Re-enactors, historic houses and tent hirers need a low folding armchair for one adult. It has to look at home in a mid-19th-century camp. One person carries it folded, opens it on grass or boards, and folds it again without tools or loose parts. It lives outdoors in dry weather and indoors between events, so the air around it swings from dry to damp. The seat's surface will wear out, and a local repairer must be able to renew it without taking the frame apart. The chair fits no other equipment.

The maker is a small joinery. It can saw, plane, mould, rout, turn, laminate, steam-bend and finish wood, and it buys in sheet-metal work, machining, forging, casting, upholstery, sewing and stock hardware.

| Target | Value |
|---|---|
| Yearly volume | 300 |
| Load on the seat, in the middle or along the front edge (110 kg user) | 1,600 N |
| Rearward push on the back, at any height | 400 N |
| Downward load on one armrest | 400 N |
| A foot on any low part of the frame | 300 N |
| Push needed to tip it rearward, 600 mm above the floor, with 600 N on the middle of the seat (for EN 1022) | at least 180 N |
| Seat height in front | 320 to 410 mm |
| Back support | at least 320 mm above the seat's front, leaning 5 to 15° |
| Width overall / clear between the arms | at most 540 / at least 390 mm |
| Folded thickness / length | at most 200 / 660 mm |
| Mass | at most 5 kg |
| Hand force to fold | at most 50 N |

---

**Getting a chair into a 200 mm bundle**

Fixed legs under a seat 365 mm high can't fold into 200 mm, and loose legs are ruled out. So the legs cross and close like scissors.

They could cross as seen from the front, closing the chair sideways, but then the back must be cloth. Over 412 mm, sagging 50 mm under 400 N, cloth pulls each post inward with 400 × 412 / (4 × 50) = 824 N. At 300 mm above the seat that is 247 Nm, or 73 MPa in a 42 × 22 mm post, too close to the 90 MPa at which clear oak breaks. I cross the legs as seen from the side, which lets the back stay rigid.

The pivot is 179 mm above the floor. The front rail's axis is at 350 mm and the rear rail's at 320.5 mm, 408 mm apart.

**A seat that is also the tie**

A 410 × 360 × 12 mm oak seat board weighs about 1.2 kg, a quarter of the allowance, and still needs hinges and a catch. A carpet sling folds by itself and holds the legs at their angle when taut.

With 1,600 N in the middle, the rear feet carry 815 N. Moments on the outer legs about the pivot give the spreading force: (800 × 179 + 815 × 240) / 158 = 2,140 N, since the line between the rails passes 158 mm above the pivot. With its share of the weight, the carpet pulls with about 2,350 N at the front rail and 2,240 N at the rear one. Loading the front edge instead gives 1,930 N of spread and the whole 1,600 N down on the front rail.

The rails turn as the chair folds. If the carpet were tacked over the front rail, its pull would act 13.5 mm off the axis and twist the rail with 32 Nm. So each end is wrapped loosely round its rail and sewn back to the seat as a sleeve, with the seam level with the rail's axis. The repairer cuts the stitches and sews on a new seat.

A tear in the carpet alone would let the legs spread and drop the sitter. So two straps of 50 mm polyester webbing lie against its underside and go round both rails inside the sleeves. Each strap end is closed by its own box of stitches, besides the carpet's two rows. With the carpet torn, each strap carries 2,350 / 2 = 1,175 N. They lie 95 mm either side of the middle, where they bend the rails no more than the carpet does. A new seat comes with new straps.

**A back that stops, then gets out of the way**

If the back were an extension of the inner leg, it would be over 800 mm from foot to top, against a limit of 660 mm. The back is therefore separate and hinged on the rear rail. The arms hold it, as ties to the front rail.

A plain pin between arm and post won't do. The pin is 504 mm from the front rail and 309 mm from the rear one, so the rails could come no nearer than 195 mm. Closed legs bring them to about 57 mm. The joint must slide until the stud is within 309 + 57 = 366 mm of the front rail. A curved slot, 226 mm between end centres, brings it to about 286 mm.

In use the stud bears on the slot's upper end, steel on steel, and the back leans at 9°. To fold, the user tips the back forward, closes the legs through 92.6° until the rear rung meets the inner legs, and swings the back over onto the outer legs.

**Three layers a side**

Inner legs, outer legs and arms lie in three planes of 22 mm stock with 2 mm gaps. The posts share the outer legs' plane. The width is 342 + 2 × (3 × 22 + 2 × 2) = 482 mm. A plane for the posts alone would add 48 mm and use up nearly all the room.

The wooden journals are 21.5 mm in 22 mm bores. Oak moves about 0.3% across the grain per point of moisture, so five points take up 0.3 mm of that 0.5 mm. Thin steel washers keep the wooden faces apart.

**Sizing the oak**

Oak suits the period, bends in steam and is strong enough at these sizes:

- Front rail, 42 × 24 mm with its width along the pull: at most 51 MPa with the front edge loaded, adding both directions of bending.
- Rear rail, 32 mm round: 1,120 N × 97.5 mm / 3,217 mm³ = 34 MPa.
- Outer leg, 42 × 22 mm, at the pivot bore and rivet hole: 407 N × 240 mm / 3,940 mm³ = 25 MPa. The grain there runs about 11° off the leg, which may halve its strength; that is still enough.
- Inner leg at its pivot, front edge loaded: 762 N × 200 mm / 4,970 mm³ = 31 MPa.
- Centre rung, front edge loaded: 1,270 N × 24 mm / 976 mm³ = 31 MPa.
- Slat, 42 × 12 mm: 400 N × 412 mm / 4 / 1,008 mm³ = 41 MPa.

**Cut curves and bent curves**

The legs and posts curve gently, so they are routed from boards. The arm turns through 103° at its elbow. Sawn from a board it would have grain running straight across it somewhere. Oak breaks at about 5 MPa that way, and the arm sees about 15 MPa. So the arms are steam-bent, at a radius of 151 mm, just over five times their 30 mm depth. The slats are bent too, all on one form of 686 mm radius.

Rungs and rail ends are turned. Each fixed tenon is glued, then drilled through with its neighbour and riveted, so no two holes have to be lined up. At 300 chairs, jigs and router patterns pay and moulds don't. Slot plates and pivot washers are laser-cut from mild steel, and the studs are turned from it. The wood is oiled and the steel blackened.

**What comes from stock**

Carpet, woven tape, polyester webbing, 20 rivets of 5 mm with washers under their tails, four M6 large washers and four wood screws. The rivets come in three stock lengths: 50, 38 and 28 mm.

**Building from the inside out**

1. Join the inner legs with the front rung, with the centre rung and rear rail standing in their bores. Rivet.
2. Add washers, posts and slats. Rivet.
3. Add the outer legs, with the rear rung and front rail between them. Rivet.
4. Peen the studs into the posts with the slot plates hanging on them. Fit the arms over the stud heads, rivet them, and screw in the plates.
5. Hold the legs at their height, wrap the bound carpet and its straps round the rails and sew the sleeves.

**Check against the brief**

- Seat, 1,600 N: met in the frame by the sums above, 51 MPa at worst. The carpet, the straps and their seams are to be tested.
- Back, 400 N: met by calculation, 41 MPa in a slat.
- Armrest, 400 N: met by calculation, 400 × 420 / 4 / 2,870 mm³ = 15 MPa.
- Foot on the frame, 300 N: met by calculation, 300 × 390 × 4/27 / 325 mm³ = 53 MPa at worst, in the rear rung's tenons, taken as rigidly held.
- Tipping: not yet shown. The rear soles end 251 mm behind the pivot and the load sits 24 mm behind it, so a taut seat gives 600 × 227 / 600 = 227 N. Sag in the carpet lowers this to an estimated 200 N, to be tested against the 180 N. If it falls short, the rear feet must reach farther back.
- Seat height: met, 365 mm.
- Back: met, 364 mm above the seat in the middle and at least 340 mm at the corners, leaning 9°.
- Width: met, 482 mm overall and 438 mm between the arms.
- Folded size: about 152 × 591 mm on the layout, to be confirmed on the first chair.
- Mass: met, about 4.5 kg.
- Folding force: to be tested.
- Renewing the seat with the frame whole: met.
- Standing on grass: open. Each front foot is a rounded end 22 mm wide under up to 762 N, so it has to be tried on turf, and given a broader sole if it digs in.
- Volume: the processes suit 300 a year; not costed.

This leaves some weak spots. Only the carpet and its straps stop the legs, so the seat sinks as they stretch. Whether the straps hold, and how far they let the sitter down, has to be tested with the carpet cut, and that test holds up the release. No latch holds the chair shut, so it can fall open while it is carried; a strap or catch that stays on the frame must be added before release. The leg crossings and the slots can pinch fingers, as can the rear rung where it meets the inner legs and the posts where they land on the outer ones. So the rear face of the top slat, which turns upward as the back tips forward, is branded "Keep hands off leg crossings, slots, rear rung and posts while legs or back move". The oak could split beside the rail bores, so all four legs have a rivet there, and the proof load must still watch the inner ones.

design.py (build123d, millimetres) builds the pieces and their assembly, and ends with product, the parts list, where each made piece names the folder of its shop programs. Its other words: bodies: what moves as one, the first standing still; joins: how the copies of a body hold; joints: a tree, each at 0 in the pose drawn; after: joints that move first; holds_by: the pair that keeps a setting, or hand, or load; lifted: off the floor for this move; stops: copies that meet at the end of a range; loops: pins that close a linkage; order: each copy with the way it comes from, and how far; show: about six seconds of the product at work; set: formed after fitting; slings: cloth or cord fast to two bodies; in_place: wound, tied or threaded where it sits; carries: the load of its use; yearly: how many are made in a year; spec: the ratings, loads, sizes and flows of such a product.

FILE: design.py
"""Folding camp armchair: crossed oak legs, a carpet sling, a hinged back and slotted arms."""
from math import atan2, cos, degrees, radians, sin, tan

from build123d import *


# Across the chair: inner legs, then outer legs and posts, then arms
SIDES = (-1, 1)
STOCK, SIDE_GAP, SIDE_PLAY = 22, 2, 1
INNER_X = 182
OUTER_X = INNER_X + STOCK + SIDE_GAP
ARM_X = OUTER_X + STOCK + SIDE_GAP
BACK_HALF = OUTER_X + STOCK / 2

# Rungs and rails, with wooden journals and round tenons
BEARING, BORE, RUNG_BORE = 22, 19, 15
RUN_PLAY, GLUE_PLAY, LEAD_IN = 0.5, 0.1, 1
RUNG_D, RUNG_END_D, CENTRE_RUNG_D = 20, 18, BEARING - RUN_PLAY
RAIL_WIDTH, RAIL_THICK, REAR_RAIL_D = 42, 24, 32  # under the carpet

# Seat: each end is wrapped round its rail on the finished frame and sewn back as a sleeve, which pulls through the rail's axis
CARPET, SEAT_FRONT_WIDTH, SEAT_REAR_WIDTH, FRONT_PARALLEL, REAR_PARALLEL = 3, 374, 338, 130, 50
SLEEVE_ANGLE, SLEEVE_R = 7, 50  # from each rail down to its seam
TAPE_WIDTH, TAPE = 8, 0.6
STRAP_WIDTH, STRAP, STRAP_X = 50, 1.2, 95  # webbing inside the carpet, which holds the legs and the sitter if it tears
SEAM_LAP = 25  # two rows of waxed saddle stitch go through the seat and each bound end

# Legs; places in the side view are (rearward, up)
LEG_WIDTH, EDGE_R = 42, 6
PIVOT, FRONT_AXIS, REAR_AXIS = Vector(0, 179), Vector(-179, 350), Vector(227.5, 320.5)
FRONT_FOOT, REAR_FOOT = Vector(-200, LEG_WIDTH / 2), Vector(240, 2)
HEEL_R = 8  # the rear foot is cut to a flat sole, whose heel lies behind the rear rail
INNER_SLOPE, OUTER_SLOPE = 30, 129  # of each leg at the pivot
FRONT_RUNG_FROM_FOOT, REAR_RUNG_FROM_FOOT, SPLIT_RIVET_FROM_HEAD = 55, 116, 20

# Back; heights run up the posts from the rear rail
RECLINE, POST_HEIGHT, POST_FRONT, POST_TOP_DEPTH, POST_TAPER = 9, 401, -49, 24, 2
POST_FOOT_ANGLE, POST_KNEE_R, POST_EDGE_R, CORNER_R = 20, 220, 4, 18
SLAT_THICK, SLAT_HEIGHT, TOP_SLAT_HEIGHT, TOP_SLAT_ARCH, SLAT_EDGE_R = 12, 42, 46, 10, 2
BOW_R, BOW_ANGLE, LAP_FLAT, SHOULDER, LAP_PLAY = 686, 15, 16, 4, 0.2
SLAT_PITCH, SLAT_RIVET_UP = 117, 23
SLAT_LEVELS = [POST_HEIGHT - TOP_SLAT_HEIGHT - n * SLAT_PITCH for n in (2, 1, 0)]
SLAT_HEIGHTS = [SLAT_HEIGHT, SLAT_HEIGHT, TOP_SLAT_HEIGHT]

# Arms; a slotted iron plate is let into each inner face
ARM_DEPTH, ARM_EDGE_R, ARM_SLOPE, ARM_TAIL, ARM_TIP = 30, 5, 102, 15, 22
ELBOW_R, ELBOW_ANGLE = 151, 103  # a steam bend needs a radius over five depths
SLOT_WIDTH, SLOT_LENGTH, PLATE_WIDTH, PLATE, PLATE_PLAY = 8.5, 226, 18, 3, 0.4
GROOVE_WIDTH, GROOVE_DEPTH, GROOVE_OVERRUN = 14, 6.5, 1  # a blind groove behind the plate takes the stud's head
SCREW_D, SCREW_LENGTH, SCREW_HEAD_D, SCREW_HOLE, SCREW_PILOT = 3.5, 16, 7, 3.8, 2.5
SCREW_PAST_SLOT, SCREW_DROP = 24, 3  # the driver passes behind the post

# Ironwork; washers are (bore, outside, thickness)
STUD_HEIGHT = 307
STUD_D, STUD_HOLE, STUD_NECK_D, STUD_PLAY = 6, 6.1, 8, 0.5
STUD_HEAD_D, STUD_HEAD, PEEN_D, PEEN = 13, 2, 10, 2
STUD_WASHER = (6.4, 18, 1.6)  # ISO 7093 M6; the stud clamps the post between two of them
STUD_SINK_D, STUD_SINK = 18.5, 3.6  # the inner washer and the peened tail lie flush
BURR = (5.3, 10, 1)  # ISO 7089 M5 washer, under each rivet's tail
PIVOT_WASHER = (BEARING, 36, 1)
RIVET_D, RIVET_HEAD_D, RIVET_HEAD = 5, 8.8, 3
RIVET_HOLE, RIVET_SPARE = 5.1, 7  # drilled through the glued joint; the shank stands out by the spare before it is peened
# In folding, the posts' rear edges slide over the rear feet, so the rivets there lie flush
BURR_SINK_D, SLAT_BURR_SEAT = 11, 20  # behind each slat

# Folding: the back tips forward, the legs close until the rear rung lies on the inner legs, and the back swings rearward onto the outer legs
FOLD, SLIDE_TO_FOLD, ARMS_DOWN, ARMS_MIDWAY, ARMS_OVER = 92.6, -25, -74.6, 95, 129


def polar(length, angle):
    return Vector(length, 0).rotate(Axis.Z, angle)


def heading(way):
    return degrees(atan2(way.Y, way.X))


def sleeve(radius, flat=0):
    """A sleeve's inner face between its laps as (straight run, turn, radius), and its reach from the rail's axis."""
    down, along = sin(radians(SLEEVE_ANGLE)), cos(radians(SLEEVE_ANGLE))
    slope = ((radius + SLEEVE_R) * along - SLEEVE_R - TAPE / 2) / down
    wrap = [(slope, -SLEEVE_ANGLE, radius), (flat, -180, radius), (flat, -SLEEVE_ANGLE, radius)] if flat else [(slope, -180 - 2 * SLEEVE_ANGLE, radius)]
    return [*wrap, (slope, SLEEVE_ANGLE, SLEEVE_R)], flat / 2 + (radius + SLEEVE_R) * down + slope * along


def post_depth(height):
    return POST_TOP_DEPTH + (POST_HEIGHT - height) * tan(radians(POST_TAPER))


SEAT_SPAN, SEAT_SLOPE = (REAR_AXIS - FRONT_AXIS).length, heading(REAR_AXIS - FRONT_AXIS)  # the taut carpet holds this span
FRONT_SLEEVE, FRONT_REACH = sleeve(RAIL_THICK / 2, RAIL_WIDTH - RAIL_THICK)
REAR_SLEEVE, REAR_REACH = sleeve(REAR_RAIL_D / 2)
CARPET_RUNS = [(SEAM_LAP, SLEEVE_ANGLE, SLEEVE_R), *FRONT_SLEEVE,
               (SEAT_SPAN - FRONT_REACH - REAR_REACH, SLEEVE_ANGLE, SLEEVE_R), *REAR_SLEEVE, (SEAM_LAP, 0, 0)]
STUD_ON_POST = Vector(POST_FRONT + post_depth(STUD_HEIGHT) / 2, STUD_HEIGHT)
STUD_AXIS = REAR_AXIS + STUD_ON_POST.rotate(Axis.Z, -RECLINE)
INNER_LEAN, OUTER_LEAN = heading(REAR_AXIS - FRONT_FOOT), heading(FRONT_AXIS - REAR_FOOT)
ARM_LEAN = heading(STUD_AXIS - FRONT_AXIS)


def leg_arcs(foot, head, slope, lean):
    """A leg's centre line, from the pivot to each end; the grain runs along x."""
    foot, head = ((end - PIVOT).rotate(Axis.Z, -lean) for end in (foot, head))
    way = polar(1, slope - lean)
    return TangentArc((0, 0), foot, tangent=-way), TangentArc((0, 0), head, tangent=way)


def arm_line():
    """An arm's centre line about its pin: tail, elbow, rise and tip."""
    way, stud = polar(1, ARM_SLOPE - ARM_LEAN), Vector((STUD_AXIS - FRONT_AXIS).length, 0)
    tail = Line(way * -ARM_TAIL, (0, 0))
    elbow = JernArc(tail @ 1, way, ELBOW_R, -ELBOW_ANGLE)
    rise = TangentArc(elbow @ 1, stud, tangent=elbow % 1)
    return tail, elbow, rise, JernArc(stud, rise % 1, rise.radius, degrees(ARM_TIP / rise.radius))


def slot_point(along, drop=0):
    """A place about the slot's middle: along its arc, and below that by drop."""
    return Vector(0, ARM_RISE.radius) + polar(ARM_RISE.radius + drop, degrees(along / ARM_RISE.radius) - 90)


def slot_arc(overrun=0):
    return [ThreePointArc(*[slot_point(n * (SLOT_LENGTH / 2 + overrun)) for n in (-1, 0, 1)])]


def plate_place(side):
    """The slot's middle on an arm's inner face, with z out of the wood; the stud bears on the slot's upper end."""
    u = 1 - (SLOT_LENGTH + SLOT_WIDTH - STUD_NECK_D) / 2 / ARM_RISE.length
    return Pos(ARM_RISE @ u) * Rot(0, 0, heading(ARM_RISE % u)) * Rot(0, 90 + side * 90, 0) * Pos(0, 0, STOCK / 2)


def station(arc, from_end, turn=90):
    """A place on a leg's centre line, with z across the leg toward a rivet's head."""
    u = 1 - from_end / arc.length
    return Plane(arc @ u, z_dir=(arc % u).rotate(Axis.Z, turn))


def entry(centre, depth):
    """A rivet as (plane under its head, depth of wood)."""
    return centre.offset(depth / 2), depth


INNER_ARCS = leg_arcs(FRONT_FOOT, REAR_AXIS, INNER_SLOPE, INNER_LEAN)
OUTER_ARCS = leg_arcs(REAR_FOOT, FRONT_AXIS, OUTER_SLOPE, OUTER_LEAN)
FRONT_RUNG = station(INNER_ARCS[0], FRONT_RUNG_FROM_FOOT, -90)
REAR_RUNG = station(OUTER_ARCS[0], REAR_RUNG_FROM_FOOT)
CENTRE_RUNG = station(OUTER_ARCS[0], OUTER_ARCS[0].length)
ARM_LINE = arm_line()
ARM_RISE = ARM_LINE[2]
SCREW_POINTS = [slot_point(end * (SLOT_LENGTH / 2 + SCREW_PAST_SLOT), SCREW_DROP) for end in SIDES]
FLOOR = Plane((-PIVOT).rotate(Axis.Z, -OUTER_LEAN), z_dir=polar(1, 90 - OUTER_LEAN))  # as the outer leg meets it

INNER_BORES = [(FRONT_RUNG.origin, RUNG_BORE), (Vector(), BEARING), (INNER_ARCS[1] @ 1, BEARING)]
OUTER_BORES = [(REAR_RUNG.origin, RUNG_BORE), (Vector(), BORE), (OUTER_ARCS[1] @ 1, BEARING)]
POST_BORES = [(Vector(), BORE), (STUD_ON_POST, STUD_HOLE)]
ARM_BORES = [(Vector(), BORE)]

INNER_RIVETS = [entry(at, LEG_WIDTH) for at in (FRONT_RUNG, station(INNER_ARCS[1], SPLIT_RIVET_FROM_HEAD))]
OUTER_RIVETS = [entry(at, LEG_WIDTH) for at in (CENTRE_RUNG, station(OUTER_ARCS[1], SPLIT_RIVET_FROM_HEAD, -90))]
FOOT_RIVETS = [entry(REAR_RUNG, LEG_WIDTH)]  # countersunk
ARM_RIVETS = [entry(Plane((0, 0), z_dir=polar(1, ARM_SLOPE - ARM_LEAN + 90)), ARM_DEPTH)]
POST_RIVETS = [entry(Plane((0, 0), z_dir=polar(-1, POST_FOOT_ANGLE)), LEG_WIDTH)]
SLAT_RIVETS = [(Plane((POST_FRONT, level + SLAT_RIVET_UP), z_dir=(-1, 0, 0)), SLAT_BURR_SEAT) for level in SLAT_LEVELS]


def band(line, width):
    """The outline of an even member with round ends."""
    with BuildSketch() as outline:
        SlotArc(Wire(line), width)
    return outline.sketch


def outer_leg_outline():
    with BuildSketch() as outline:
        add(band(OUTER_ARCS, LEG_WIDTH))
        split(bisect_by=FLOOR)
        fillet(outline.vertices().sort_by(Axis(FLOOR.origin, FLOOR.z_dir))[:2], HEEL_R)
    return outline.sketch


def post_outline():
    """A round foot that sweeps forward into a straight, tapering upright."""
    lean, taper = radians(POST_FOOT_ANGLE), tan(radians(POST_TAPER))
    heel, up = polar(LEG_WIDTH / 2, POST_FOOT_ANGLE), polar(1, 90 + POST_FOOT_ANGLE)
    front_knee = -heel + up * ((-heel.X - POST_FRONT) / sin(lean))
    rear_knee = heel + up * ((heel.X - POST_FRONT - post_depth(heel.Y)) / (sin(lean) - cos(lean) * taper))
    top = [(POST_FRONT, POST_HEIGHT), (POST_FRONT + POST_TOP_DEPTH, POST_HEIGHT)]
    with BuildSketch() as outline:
        with BuildLine():
            FilletPolyline(-heel, front_knee, top[0], radius=POST_KNEE_R)
            Line(*top)
            FilletPolyline(top[1], rear_knee, heel, radius=POST_KNEE_R)
            ThreePointArc(heel, up * (-LEG_WIDTH / 2), -heel)
        make_face()
    return outline.sketch


def member(outline, edge_r, bores, rivets):
    """A flat oak member with rounded edges, bores through its faces and rivet holes through its edges."""
    with BuildPart() as wood:
        extrude(outline, amount=STOCK / 2, both=True)
        fillet(wood.edges().filter_by(Axis.Z, reverse=True), edge_r)
        for at, d in bores:
            with Locations(at):
                Hole(d / 2)
        for plane, depth in rivets:
            with Locations(plane.offset(-depth / 2)):
                Cylinder(RIVET_HOLE / 2, depth + RIVET_D, mode=Mode.SUBTRACT)
    return wood.part


def make_inner_leg():
    return member(band(INNER_ARCS, LEG_WIDTH), EDGE_R, INNER_BORES, INNER_RIVETS)


def make_outer_leg():
    with BuildPart() as leg:
        add(member(outer_leg_outline(), EDGE_R, OUTER_BORES, OUTER_RIVETS + FOOT_RIVETS))
        with Locations(*[plane for plane, _ in FOOT_RIVETS]):
            CounterSinkHole(RIVET_HOLE / 2, RIVET_HEAD_D / 2, RIVET_D, counter_sink_angle=90)
    return leg.part


def arm_pockets(side):
    """The plate's recess and the groove behind it, as (outline, depth)."""
    return [(plate_place(side) * band(slot_arc(overrun), width), depth) for overrun, width, depth in
            [(ARM_TIP, PLATE_WIDTH + PLATE_PLAY, PLATE), (GROOVE_OVERRUN, GROOVE_WIDTH, GROOVE_DEPTH)]]


def arm(side):
    pockets = arm_pockets(side)
    with BuildPart() as wood:
        add(member(band(ARM_LINE, ARM_DEPTH), ARM_EDGE_R, ARM_BORES, ARM_RIVETS))
        for outline, depth in pockets:
            extrude(outline, amount=depth, dir=(0, 0, side), mode=Mode.SUBTRACT)
        with Locations(*[plate_place(side) * Pos(at) for at in SCREW_POINTS]):
            Hole(SCREW_PILOT / 2, SCREW_LENGTH + 1)
    return wood.part


def make_left_arm():
    return arm(-1)


def make_right_arm():
    return arm(1)


def make_slot_plate():
    # Its lower end is as long as its upper, so that one plate serves either arm
    with BuildPart() as plate:
        extrude(band(slot_arc(ARM_TIP), PLATE_WIDTH), amount=PLATE, dir=(0, 0, -1))
        extrude(band(slot_arc(), SLOT_WIDTH), amount=PLATE, both=True, mode=Mode.SUBTRACT)
        with Locations(*SCREW_POINTS):
            CounterSinkHole(SCREW_HOLE / 2, SCREW_HEAD_D / 2, counter_sink_angle=90)
    return plate.part


def lap_thickness(x):
    """From the posts' front to a slat's straight rear face, at x from the chair's middle."""
    return SLAT_THICK / cos(radians(BOW_ANGLE)) + (BACK_HALF - LAP_FLAT - x) * tan(radians(BOW_ANGLE))


def post(side):
    """side is -1 on the left and 1 on the right; the outer face is toward side * z."""
    recess = [(-STOCK, -STOCK), (lap_thickness(OUTER_X - STOCK), -STOCK), (lap_thickness(OUTER_X + STOCK), STOCK), (-STOCK, STOCK)]
    with BuildPart() as upright:
        add(member(post_outline(), POST_EDGE_R, POST_BORES, POST_RIVETS + SLAT_RIVETS))
        with Locations(*[plane.offset(-seat - STOCK / 2) for plane, seat in SLAT_RIVETS]):
            Cylinder(BURR_SINK_D / 2, STOCK, mode=Mode.SUBTRACT)
        with Locations(STUD_ON_POST - Vector(0, 0, side * STOCK / 2)):
            Cylinder(STUD_SINK_D / 2, 2 * STUD_SINK, mode=Mode.SUBTRACT)
        for level, height in zip(SLAT_LEVELS, SLAT_HEIGHTS):  # recesses; their floors are bevelled to the bow
            with BuildSketch(Plane.XZ.offset(LAP_PLAY / 2 - level - SHOULDER)):
                Polygon(*[(POST_FRONT + depth, side * z) for depth, z in recess], align=None)
            extrude(amount=height - SHOULDER + LAP_PLAY, dir=(0, 1, 0), mode=Mode.SUBTRACT)
        with BuildSketch(Plane.YZ):  # the top corner follows the top slat's
            with Locations((POST_HEIGHT, side * STOCK / 2)):
                Rectangle(2 * CORNER_R, 2 * CORNER_R)
            with Locations((POST_HEIGHT - CORNER_R, side * (STOCK / 2 - CORNER_R))):
                Circle(CORNER_R, mode=Mode.SUBTRACT)
        extrude(amount=2 * POST_FRONT, mode=Mode.SUBTRACT)
    return upright.part


def make_left_post():
    return post(-1)


def make_right_post():
    return post(1)


def slat_line():
    """The bent strip's centre line before its ends are trimmed; y = 0 is the posts' front."""
    left, right, left_end, right_end = [Vector(side * x, lap_thickness(x) - SLAT_THICK / 2 / cos(radians(BOW_ANGLE)))
                                        for x in (BOW_R * sin(radians(BOW_ANGLE)), BACK_HALF + SLAT_THICK / 2) for side in SIDES]
    return Line(left_end, left), RadiusArc(left, right, BOW_R), Line(right, right_end)


def slat_edge(level, arch):
    """A slat's long edge seen from the front: at level by the posts, and higher by arch in the middle."""
    end = BACK_HALF + 2 * SLAT_THICK
    ends = [(side * end, level + arch * (1 - (end / (BACK_HALF - STOCK)) ** 2)) for side in SIDES]
    return ThreePointArc(ends[0], (0, level + arch), ends[1]) if arch else Line(*ends)


def make_slat(height=SLAT_HEIGHT, arch=0):
    lower, upper = slat_edge(0, arch), slat_edge(height, arch)
    with BuildPart() as slat:
        extrude(band(slat_line(), SLAT_THICK), amount=2 * height, both=True)
        with BuildSketch(Plane.XZ):
            make_face([lower, upper, Edge.make_line(lower @ 0, upper @ 0), Edge.make_line(lower @ 1, upper @ 1)])
        extrude(amount=BACK_HALF, both=True, mode=Mode.INTERSECT)
        fillet(slat.edges().filter_by(Axis.Z, reverse=True), SLAT_EDGE_R)
        with BuildSketch():  # laps, flush with the posts' fronts and sides
            RectangleRounded(2 * BACK_HALF, BACK_HALF, SLAT_EDGE_R, align=(Align.CENTER, Align.MIN))
        extrude(amount=2 * height, both=True, mode=Mode.INTERSECT)
        with Locations(*[(side * BACK_HALF, 0) for side in SIDES]):  # shoulders
            Box(2 * (STOCK + LAP_PLAY), 2 * STOCK, 2 * SHOULDER, mode=Mode.SUBTRACT)
        with Locations(*[Plane((side * OUTER_X, 0, SLAT_RIVET_UP), z_dir=(0, -1, 0)) for side in SIDES]):
            Hole(RIVET_HOLE / 2)
    return slat.part


def make_top_slat():
    """Its rear face is branded with the warning about fingers before the wood is oiled."""
    with BuildPart() as slat:
        add(make_slat(TOP_SLAT_HEIGHT, TOP_SLAT_ARCH))
        with BuildSketch(Plane.XZ):  # round upper corners
            with Locations(*[(side * BACK_HALF, TOP_SLAT_HEIGHT) for side in SIDES]):
                Rectangle(2 * CORNER_R, 2 * CORNER_R)
            with Locations(*[(side * (BACK_HALF - CORNER_R), TOP_SLAT_HEIGHT - CORNER_R) for side in SIDES]):
                Circle(CORNER_R, mode=Mode.SUBTRACT)
        extrude(amount=BACK_HALF, both=True, mode=Mode.SUBTRACT)
    return slat.part


def pin_profile(fixed_x, bore, journal=False):
    """(x, radius) from the shoulder to the end of a tenon in the member at fixed_x; a journal turns in the member inside that one."""
    start, end, r = fixed_x - STOCK / 2, fixed_x + STOCK / 2, (bore - GLUE_PLAY) / 2
    running = [(x, (BEARING - RUN_PLAY) / 2) for x in (start - SIDE_GAP - STOCK - SIDE_PLAY, start) if journal]
    return running + [(start, r), (end - LEAD_IN, r), (end, r - LEAD_IN)]


FRONT_RUNG_PIN, REAR_RUNG_PIN = pin_profile(INNER_X, RUNG_BORE), pin_profile(OUTER_X, RUNG_BORE)
CENTRE_RUNG_PIN = REAR_RAIL_PIN = pin_profile(OUTER_X, BORE, journal=True)
FRONT_RAIL_PIN = pin_profile(ARM_X, BORE, journal=True)
FRONT_RIVET_ANGLE = ARM_SLOPE - 90 - SEAT_SLOPE  # to the front rail's flat


def pins(pin, rivet_angle=0):
    """Both ends of a rung or rail on one core along x, each with a cross hole for its rivet."""
    end, way = pin[-1][0], Vector(0, 1, 0).rotate(Axis.X, rivet_angle)
    with BuildPart() as core:
        with BuildSketch():
            Polygon((-end, 0), (end, 0), *pin[:0:-1], *[(-x, r) for x, r in pin[1:]], align=None)
        revolve(axis=Axis.X)
        with Locations(*[Plane((side * (end - STOCK / 2), 0), z_dir=way) for side in SIDES]):
            Hole(RIVET_HOLE / 2)
    return core.part


def rung(pin):
    shoulder = pin[0][0]
    with BuildPart() as bar:
        with BuildSketch():
            with BuildLine():
                swell = ThreePointArc((-shoulder, RUNG_END_D / 2), (0, RUNG_D / 2), (shoulder, RUNG_END_D / 2))
                Polyline(swell @ 1, (shoulder, 0), (-shoulder, 0), swell @ 0)
            make_face()
        revolve(axis=Axis.X)
        add(pins(pin))
    return bar.part


def make_front_rung():
    return rung(FRONT_RUNG_PIN)


def make_rear_rung():
    return rung(REAR_RUNG_PIN)


def make_centre_rung():
    """Runs through the inner legs at its full size; the front rung and the rear rail keep them apart."""
    return pins(CENTRE_RUNG_PIN)


def rail(section, pin, rivet_angle=0):
    with BuildPart() as bar:
        extrude(Plane.YZ * section, amount=pin[0][0], both=True)
        add(pins(pin, rivet_angle))
    return bar.part


def make_front_rail():
    return rail(SlotOverall(RAIL_WIDTH, RAIL_THICK), FRONT_RAIL_PIN, FRONT_RIVET_ANGLE)


def make_rear_rail():
    return rail(Circle(REAR_RAIL_D / 2), REAR_RAIL_PIN)


# The carpet's right edge from above: parallel in front, then narrowing to pass between the inner legs
SEAT_EDGE = [(SEAT_FRONT_WIDTH / 2, -RAIL_WIDTH), (SEAT_FRONT_WIDTH / 2, FRONT_PARALLEL),
             (SEAT_REAR_WIDTH / 2, SEAT_SPAN - REAR_PARALLEL), (SEAT_REAR_WIDTH / 2, SEAT_SPAN + REAR_RAIL_D)]


def carpet_line(height):
    """At a height above the carpet's inner face, about the front rail's axis, from the front lap's end to the rear one's."""
    at, way, edges = Vector(FRONT_REACH + SEAM_LAP, -TAPE / 2 - height), Vector(-1, 0), []
    for run, turn, radius in CARPET_RUNS:
        edges.append(Line(at, at + way * run))
        if turn:
            edges.append(JernArc(edges[-1] @ 1, way, radius - height if turn > 0 else radius + height, turn))
        at, way = edges[-1] @ 1, edges[-1] % 1
    return edges

def cloth(under, over, plan):
    """A layer between two heights above the carpet's inner face, cut to a plan."""
    lower, upper = carpet_line(under), carpet_line(over)
    ends = [Line(lower[0] @ 0, upper[0] @ 0), Line(lower[-1] @ 1, upper[-1] @ 1)]
    with BuildPart() as layer:
        with BuildSketch(Plane.YZ):
            make_face(lower + upper + ends)
        extrude(amount=ARM_X, both=True)
        with BuildSketch():
            Polygon(*plan, align=None)
        extrude(amount=ARM_X, both=True, mode=Mode.INTERSECT)
    return layer.part


def make_strap():
    """Lies along the carpet's inner face and round both rails; the carpet is pressed thinner over it."""
    half, front, rear = STRAP_WIDTH / 2, SEAT_EDGE[0][1], SEAT_EDGE[-1][1]
    return cloth(0, STRAP, [(-half, front), (half, front), (half, rear), (-half, rear)])


def make_seat():
    with BuildPart() as carpet:
        add(cloth(0, CARPET, SEAT_EDGE + [(-x, y) for x, y in SEAT_EDGE[::-1]]))
        add([Pos(side * STRAP_X, 0) * make_strap() for side in SIDES], mode=Mode.SUBTRACT)
    return carpet.part

def side_tape(side):
    """Folded over the carpet's edge; the stitches sink its under side in the cloth."""
    def strip(inside, outside):
        return [(side * (x + outside), y) for x, y in SEAT_EDGE] + [(side * (x + inside), y) for x, y in SEAT_EDGE[::-1]]

    with BuildPart() as tape:
        add(cloth(0, CARPET + TAPE, strip(-TAPE_WIDTH, TAPE)))
        add(cloth(TAPE, CARPET, strip(-2 * TAPE_WIDTH, 0)), mode=Mode.SUBTRACT)
    return tape.part


def end_tape(y):
    """Folded over the cut end of the lap that begins at y; its upper leaf lies against the seat."""
    (wide, start), (narrow, end) = SEAT_EDGE[1:3]
    with BuildPart() as tape:
        with BuildSketch(Plane.YZ):
            with Locations((0, -(CARPET + TAPE) / 2)):
                Rectangle(SEAM_LAP + TAPE, CARPET + 2 * TAPE, align=(Align.MIN, Align.CENTER))
                Rectangle(SEAM_LAP, CARPET, align=(Align.MIN, Align.CENTER), mode=Mode.SUBTRACT)
        extrude(amount=wide + (narrow - wide) * max(y - start, 0) / (end - start) - TAPE_WIDTH / 2, both=True)
    return tape.part


def make_binding():
    with BuildPart() as binding:
        add([side_tape(side) for side in SIDES])
        add(Pos(0, FRONT_REACH) * end_tape(FRONT_REACH))
        add(Pos(0, SEAT_SPAN - REAR_REACH) * Rot(0, 0, 180) * end_tape(SEAT_SPAN - REAR_REACH))
    return binding.part


def dome(d, height):
    with BuildPart() as head:
        with BuildSketch(Plane.XZ):
            with BuildLine():
                Polyline((d / 2, 0), (0, 0), (0, height))
                TangentArc((0, height), (d / 2, 0), tangent=(1, 0))
            make_face()
        revolve(axis=Axis.Z)
    return head.part


STUD_SHANK = STOCK - STUD_SINK + 2 * STUD_WASHER[2]  # through the post and both washers
STUD_NECK = SIDE_GAP - STUD_WASHER[2] + PLATE + STUD_PLAY  # through the slot plate


def make_stud(peened=True):
    """A shoulder rivet, with its shoulder on z = 0; before peening, its tail is longer by the peened head's volume."""
    spare = 0 if peened else dome(PEEN_D, PEEN).volume / Circle(STUD_D / 2).area
    with BuildPart() as stud:
        with BuildSketch(Plane.XY.offset(STUD_NECK)):
            Circle(STUD_HEAD_D / 2)
        extrude(amount=STUD_HEAD)
        chamfer(stud.edges().sort_by(Axis.Z)[-1], LEAD_IN)
        for d, length in [(STUD_NECK_D, STUD_NECK), (STUD_D, -STUD_SHANK - spare)]:
            with BuildSketch():
                Circle(d / 2)
            extrude(amount=length)
        if peened:
            add(Pos(0, 0, -STUD_SHANK) * Rot(180, 0, 0) * dome(PEEN_D, PEEN))
    return stud.part


def make_screw():
    sink = (SCREW_HEAD_D - SCREW_D) / 2
    with BuildPart() as screw:
        with BuildSketch(Plane.XZ):
            Polygon((0, 0), (0, -SCREW_LENGTH), (SCREW_D / 2, SCREW_D - SCREW_LENGTH), (SCREW_D / 2, -sink), (SCREW_HEAD_D / 2, 0), align=None)
        revolve(axis=Axis.Z)
    return screw.part


def make_rivet(grip, countersunk=False):
    with BuildPart() as rivet:
        Cylinder(RIVET_D / 2, grip, align=(Align.CENTER, Align.CENTER, Align.MAX))
        add(Pos(0, 0, -grip) * Rot(180, 0, 0) * dome(RIVET_HEAD_D, RIVET_HEAD))
        if countersunk:
            Cone(RIVET_D / 2, RIVET_HEAD_D / 2, (RIVET_HEAD_D - RIVET_D) / 2, align=(Align.CENTER, Align.CENTER, Align.MAX))
        else:
            add(dome(RIVET_HEAD_D, RIVET_HEAD))
    return rivet.part


def make_washer(bore, outside, thickness):
    with BuildPart() as washer:
        Cylinder(outside / 2, thickness, align=(Align.CENTER, Align.CENTER, Align.MIN))
        Hole(bore / 2)
    return washer.part


def make_pivot_washer():
    return make_washer(*PIVOT_WASHER)


def crosswise(at, angle):
    """Lays a piece across the chair, turned about x."""
    return Pos(0, at.X, at.Y) * Rot(angle, 0, 0)


def rung_place(rivet, lean):
    return crosswise(PIVOT + rivet.origin.rotate(Axis.Z, lean), heading(rivet.z_dir) + lean)


def upright_pair(x, at, angle):
    """Stands a flat member on the left and one on the right."""
    return [Plane.YZ.offset(side * x).location * Pos(at) * Rot(0, 0, angle) for side in SIDES]


def outward_pair(x, at):
    """A place on the left and one on the right, with z pointing out."""
    return [Plane((side * x, at.X, at.Y), z_dir=(side, 0, 0)).location for side in SIDES]


def riveted(members, rivets):
    return [(place * plane.location, depth + BURR[2]) for plane, depth in rivets for place in members]


INNER_LEGS, OUTER_LEGS = upright_pair(INNER_X, PIVOT, INNER_LEAN), upright_pair(OUTER_X, PIVOT, OUTER_LEAN)
POSTS, ARMS = upright_pair(OUTER_X, REAR_AXIS, -RECLINE), upright_pair(ARM_X, FRONT_AXIS, ARM_LEAN)
SEAT = crosswise(FRONT_AXIS, SEAT_SLOPE)
SLATS = [crosswise(REAR_AXIS, -RECLINE) * Pos(0, POST_FRONT, level) for level in SLAT_LEVELS]
RIVETS = {  # name: [(place, grip)]
    "Foot rivet": riveted(OUTER_LEGS, FOOT_RIVETS),
    "Leg rivet": riveted(OUTER_LEGS, OUTER_RIVETS) + riveted(INNER_LEGS, INNER_RIVETS) + riveted(POSTS, POST_RIVETS),
    "Slat rivet": riveted(POSTS, SLAT_RIVETS),
    "Arm rivet": riveted(ARMS, ARM_RIVETS),
}
BURRS = [place * Pos(0, 0, -grip) for kind in RIVETS.values() for place, grip in kind]
PIVOT_WASHERS = [place for x, at in [(OUTER_X, PIVOT), (OUTER_X, REAR_AXIS), (ARM_X, FRONT_AXIS)]
                 for place in outward_pair(x - STOCK / 2 - PIVOT_WASHER[2], at)]
STUDS = outward_pair(BACK_HALF + STUD_WASHER[2], STUD_AXIS)
PLATES = [place * plate_place(side) for place, side in zip(ARMS, SIDES)]

if __name__ == "__main__":
    inner_leg, outer_leg, slat = make_inner_leg(), make_outer_leg(), make_slat()
    stud, slot_plate, screw = make_stud(), make_slot_plate(), make_screw()
    pivot_washer, stud_washer, burr = make_pivot_washer(), make_washer(*STUD_WASHER), make_washer(*BURR)
    rivets = {name: [place * make_rivet(grip, name == "Foot rivet") for place, grip in kind] for name, kind in RIVETS.items()}
    assembly = Compound(children=[
        *[place * inner_leg for place in INNER_LEGS],  # Inner leg
        *[place * outer_leg for place in OUTER_LEGS],  # Outer leg
        rung_place(FRONT_RUNG, INNER_LEAN) * make_front_rung(),  # Front rung-1
        rung_place(CENTRE_RUNG, OUTER_LEAN) * make_centre_rung(),  # Centre rung-1
        rung_place(REAR_RUNG, OUTER_LEAN) * make_rear_rung(),  # Rear rung-1
        SEAT * make_front_rail(),  # Front rail-1
        crosswise(REAR_AXIS, POST_FOOT_ANGLE - RECLINE) * make_rear_rail(),  # Rear rail-1
        POSTS[0] * make_left_post(),  # Left post-1
        POSTS[1] * make_right_post(),  # Right post-1
        *[place * slat for place in SLATS[:2]],  # Slat
        SLATS[2] * make_top_slat(),  # Top slat-1
        ARMS[0] * make_left_arm(),  # Left arm-1
        ARMS[1] * make_right_arm(),  # Right arm-1
        *[place * slot_plate for place in PLATES],  # Slot plate
        *[place * Pos(at) * screw for place in PLATES for at in SCREW_POINTS],  # Plate screw
        *[place * stud for place in STUDS],  # Stud
        *[place * Pos(0, 0, -STUD_SHANK) * stud_washer for place in STUDS],  # Stud washer
        *[place * Pos(0, 0, -STUD_WASHER[2]) * stud_washer for place in STUDS],  # Slide washer
        *[place * pivot_washer for place in PIVOT_WASHERS],  # Pivot washer
        *rivets["Leg rivet"],  # Leg rivet
        *rivets["Slat rivet"],  # Slat rivet
        *rivets["Foot rivet"],  # Foot rivet
        *rivets["Arm rivet"],  # Arm rivet
        *[place * burr for place in BURRS],  # Burr
        SEAT * make_seat(),  # Seat-1
        SEAT * make_binding(),  # Binding-1
        *[SEAT * Pos(side * STRAP_X, 0) * make_strap() for side in SIDES],  # Strap
    ])


def copies(name, first, last):
    return [f"{name}-{n}" for n in range(first, last + 1)]


def made(material, finish, *names, **more):
    return {name: {"folder": name.lower().replace(" ", "_"), "material": material, "finish": finish, **more} for name in names}


def axis_at(at):
    return {"at": [0, at.X, at.Y], "axis": [1, 0, 0]}


IRON, BROWN_STAIN = "blackened steel", "walnut"  # the oak is sanded and rubbed with a walnut-tinted oil
RIVET_NAMES = [copy for name, kind in RIVETS.items() for copy in copies(name, 1, len(kind))]
GRIPS = {name: kind[0][1] for name, kind in RIVETS.items()}
BURR_NAMES = copies("Burr", 1, len(BURRS))
IN_OUTER, IN_INNER, IN_BACK, IN_ARMS = slice(0, 6), slice(6, 10), slice(10, 18), slice(18, 20)  # rivets and burrs of each body
ARM_NAMES, SCREW_NAMES = ["Left arm-1", "Right arm-1"], copies("Plate screw", 1, 4)
STRAP_NAMES = copies("Strap", 1, 2)
GLUED = [(member, bar) for members, bars in [  # each of these joints is then drilled through as one, and riveted
    (copies("Inner leg", 1, 2), ["Front rung-1"]), (copies("Outer leg", 1, 2), ["Centre rung-1", "Rear rung-1"]), (ARM_NAMES, ["Front rail-1"]),
    (["Left post-1", "Right post-1"], ["Rear rail-1", "Slat-1", "Slat-2", "Top slat-1"])] for member in members for bar in bars]
SLOT_CENTRE = FRONT_AXIS + ARM_RISE.arc_center.rotate(Axis.Z, ARM_LEAN)
SLIDE = -degrees((SLOT_LENGTH + SLOT_WIDTH - STUD_NECK_D) / ARM_RISE.radius)


def riveting(body):
    """A pair at a time, in holes drilled through the glued frame: burrs on the far side, then rivets from the head's side."""
    steps = []
    for n in range(body.start, body.stop, 2):
        way = Plane(BURRS[n]).z_dir
        steps += [{"put": BURR_NAMES[n:n + 2], "from": -way, "travel": 20}, {"put": RIVET_NAMES[n:n + 2], "from": way, "travel": 55}]
    return steps


def from_side(side, *names, travel=60):
    return {"put": names, "from": [side, 0, 0], "travel": travel}


def from_sides(left, right, travel=60):
    return from_side(-1, left, travel=travel), from_side(1, right, travel=travel)


product = {
    "name": "Folding camp armchair",
    "yearly": 300,
    "pieces": {
        **made("oak", BROWN_STAIN, "Inner leg", "Outer leg", "Front rung", "Centre rung", "Rear rung", "Front rail", "Rear rail",
               "Left post", "Right post", "Slat", "Top slat", "Left arm", "Right arm"),
        **made("mild steel S235", IRON, "Stud", set=True),
        **made("mild steel S235", IRON, "Pivot washer", "Slot plate"),
        **made("fabric", "#7d6538 fabric", "Seat"),
        "Binding": {"bought": "woven cotton tape, 20 mm along the sides and 50 mm over the ends", "material": "fabric", "finish": "#96764a fabric"},
        "Strap": {"bought": f"polyester webbing, {STRAP_WIDTH} x {STRAP} mm", "material": "fabric", "finish": "#5a4632 fabric"},
        # Round-head rivets are named as set, by their grip; they are ordered longer, in the stock lengths 50, 28 and 38
        **{name: {"bought": f"RIVET {RIVET_D}x{GRIPS[name]}", "ordered": f"ISO 1051 {RIVET_D} x {GRIPS[name] + RIVET_SPARE}", "finish": IRON}
           for name in ("Leg rivet", "Slat rivet", "Arm rivet")},
        "Foot rivet": {"bought": f"countersunk rivet ISO 1051 {RIVET_D} x {GRIPS['Foot rivet'] + RIVET_SPARE}", "material": "steel", "finish": IRON, "set": True},
        "Burr": {"bought": "ISO7089 M5", "finish": IRON},
        "Plate screw": {"bought": f"WOOD {SCREW_D}x{SCREW_LENGTH}", "finish": IRON},
        **{name: {"bought": "large washer ISO 7093 M6, {} x {} x {}".format(*STUD_WASHER), "material": "steel", "finish": IRON} for name in ("Stud washer", "Slide washer")},
    },
    "bodies": {
        "outer frame": ["Outer leg-1", "Outer leg-2", "Centre rung-1", "Rear rung-1"],
        "inner frame": ["Inner leg-1", "Inner leg-2", "Front rung-1", *RIVET_NAMES[IN_INNER], *BURR_NAMES[IN_INNER],
                        "Seat-1", "Binding-1", *STRAP_NAMES],
        "back": ["Left post-1", "Right post-1", "Rear rail-1", "Slat-1", "Slat-2", "Top slat-1", *copies("Pivot washer", 3, 4),
                 *RIVET_NAMES[IN_BACK], *BURR_NAMES[IN_BACK]],
        "arms": [*ARM_NAMES, "Front rail-1", *copies("Slot plate", 1, 2), *SCREW_NAMES, *copies("Pivot washer", 5, 6),
                 *RIVET_NAMES[IN_ARMS], *BURR_NAMES[IN_ARMS]],
        "studs": ["Stud-1", "Stud-2", "Stud washer-1", "Stud washer-2", "Slide washer-1", "Slide washer-2"],
    },
    "joins": [
        *[[*pair, "glue"] for pair in GLUED],
        *[[f"Stud-{n}", f"Stud washer-{n}", "stake"] for n in (1, 2)],
        ["Binding-1", "Seat-1", "sew"],  # along both sides, and through both laps
        *[[name, "Seat-1", "sew"] for name in STRAP_NAMES],  # a box of stitches through each lap
    ],
    "joints": [
        # The back is first tipped forward, which brings the studs down their slots; then the legs close
        {"name": "fold", "type": "hinge", "on": "outer frame", "moves": "inner frame", **axis_at(PIVOT), "range": [0, FOLD], "after": {"slide": SLIDE_TO_FOLD},
         "lifted": True, "holds_by": "hand"},
        # The studs lead the back: 44 degrees forward on the open chair, 226 rearward on the closed legs
        {"name": "back", "type": "hinge", "on": "inner frame", "moves": "back", **axis_at(REAR_AXIS), "lifted": True},
        {"name": "arms", "type": "hinge", "on": "outer frame", "moves": "arms", **axis_at(FRONT_AXIS), "range": [ARMS_DOWN, ARMS_OVER], "after": {"fold": FOLD},
         "lifted": True, "holds_by": "hand"},  # on the open chair the slots' upper ends stop them at 0
        # The studs run along the slots, which are arcs about one centre
        {"name": "slide", "type": "hinge", "on": "arms", "moves": "studs", **axis_at(SLOT_CENTRE), "range": [SLIDE, 0], "lifted": True},
    ],
    "stops": [{"joint": "fold", "at": FOLD, "between": ["Inner leg-1", "Rear rung-1"]},
              {"joint": "arms", "at": ARMS_DOWN, "between": ["Left post-1", "Outer leg-1"]},
              *[{"joint": "slide", "at": at, "between": ["Stud-1", "Slot plate-1"]} for at in (SLIDE, 0)]],
    "loops": [{"between": ["studs", "back"], **axis_at(STUD_AXIS)}],
    "slings": [[name, "arms", "back"] for name in ("Seat-1", "Binding-1", *STRAP_NAMES)],
    "order": [
        {"put": ["Inner leg-1"]}, from_side(1, "Front rung-1", "Centre rung-1", "Rear rail-1"),
        from_side(1, "Inner leg-2"), *riveting(IN_INNER),
        *from_sides("Pivot washer-1", "Pivot washer-2"), *from_sides("Pivot washer-3", "Pivot washer-4"), *from_sides("Left post-1", "Right post-1"),
        {"put": ["Slat-1", "Slat-2", "Top slat-1"], "from": -Plane(SLATS[0]).y_dir, "travel": 50}, *riveting(IN_BACK),
        from_side(-1, "Outer leg-1"), from_side(1, "Rear rung-1", "Front rail-1"), from_side(1, "Outer leg-2"), *riveting(IN_OUTER),
        # Each stud is riveted into its post with the slot plate hanging on it; the arm then goes over its head
        *from_sides("Slide washer-1", "Slide washer-2"), *from_sides("Slot plate-1", "Slot plate-2"),
        *from_sides("Stud washer-2", "Stud washer-1", 20), *from_sides("Stud-1", "Stud-2"),
        *from_sides("Pivot washer-5", "Pivot washer-6"), *from_sides(*ARM_NAMES), *riveting(IN_ARMS),
        from_side(1, *SCREW_NAMES[:2]), from_side(-1, *SCREW_NAMES[2:]),
        # The seat is bound on the bench with its straps, then wrapped round the rails and sewn with the legs held at their height; a new one goes on the same way
        *[{"put": [name], "in_place": "wound"} for name in ("Seat-1", *STRAP_NAMES, "Binding-1")],
    ],
    "show": [{"move": {"fold": fold, "arms": arms}, "seconds": 1.5} for fold, arms in [(FOLD, ARMS_MIDWAY), (FOLD, ARMS_DOWN), (FOLD, ARMS_MIDWAY), (0, 0)]],
    "carries": [{"on": ["Seat-1"], "newtons": 1600}],
    "spec": {"size": [485, 500, 730], "grams": 4500,
             "loads": [{"on": "Slat-2", "newtons": 400, "way": [0, 1, 0]}, {"on": "Left arm-1", "newtons": 400, "way": [0, 0, -1]}]},
}
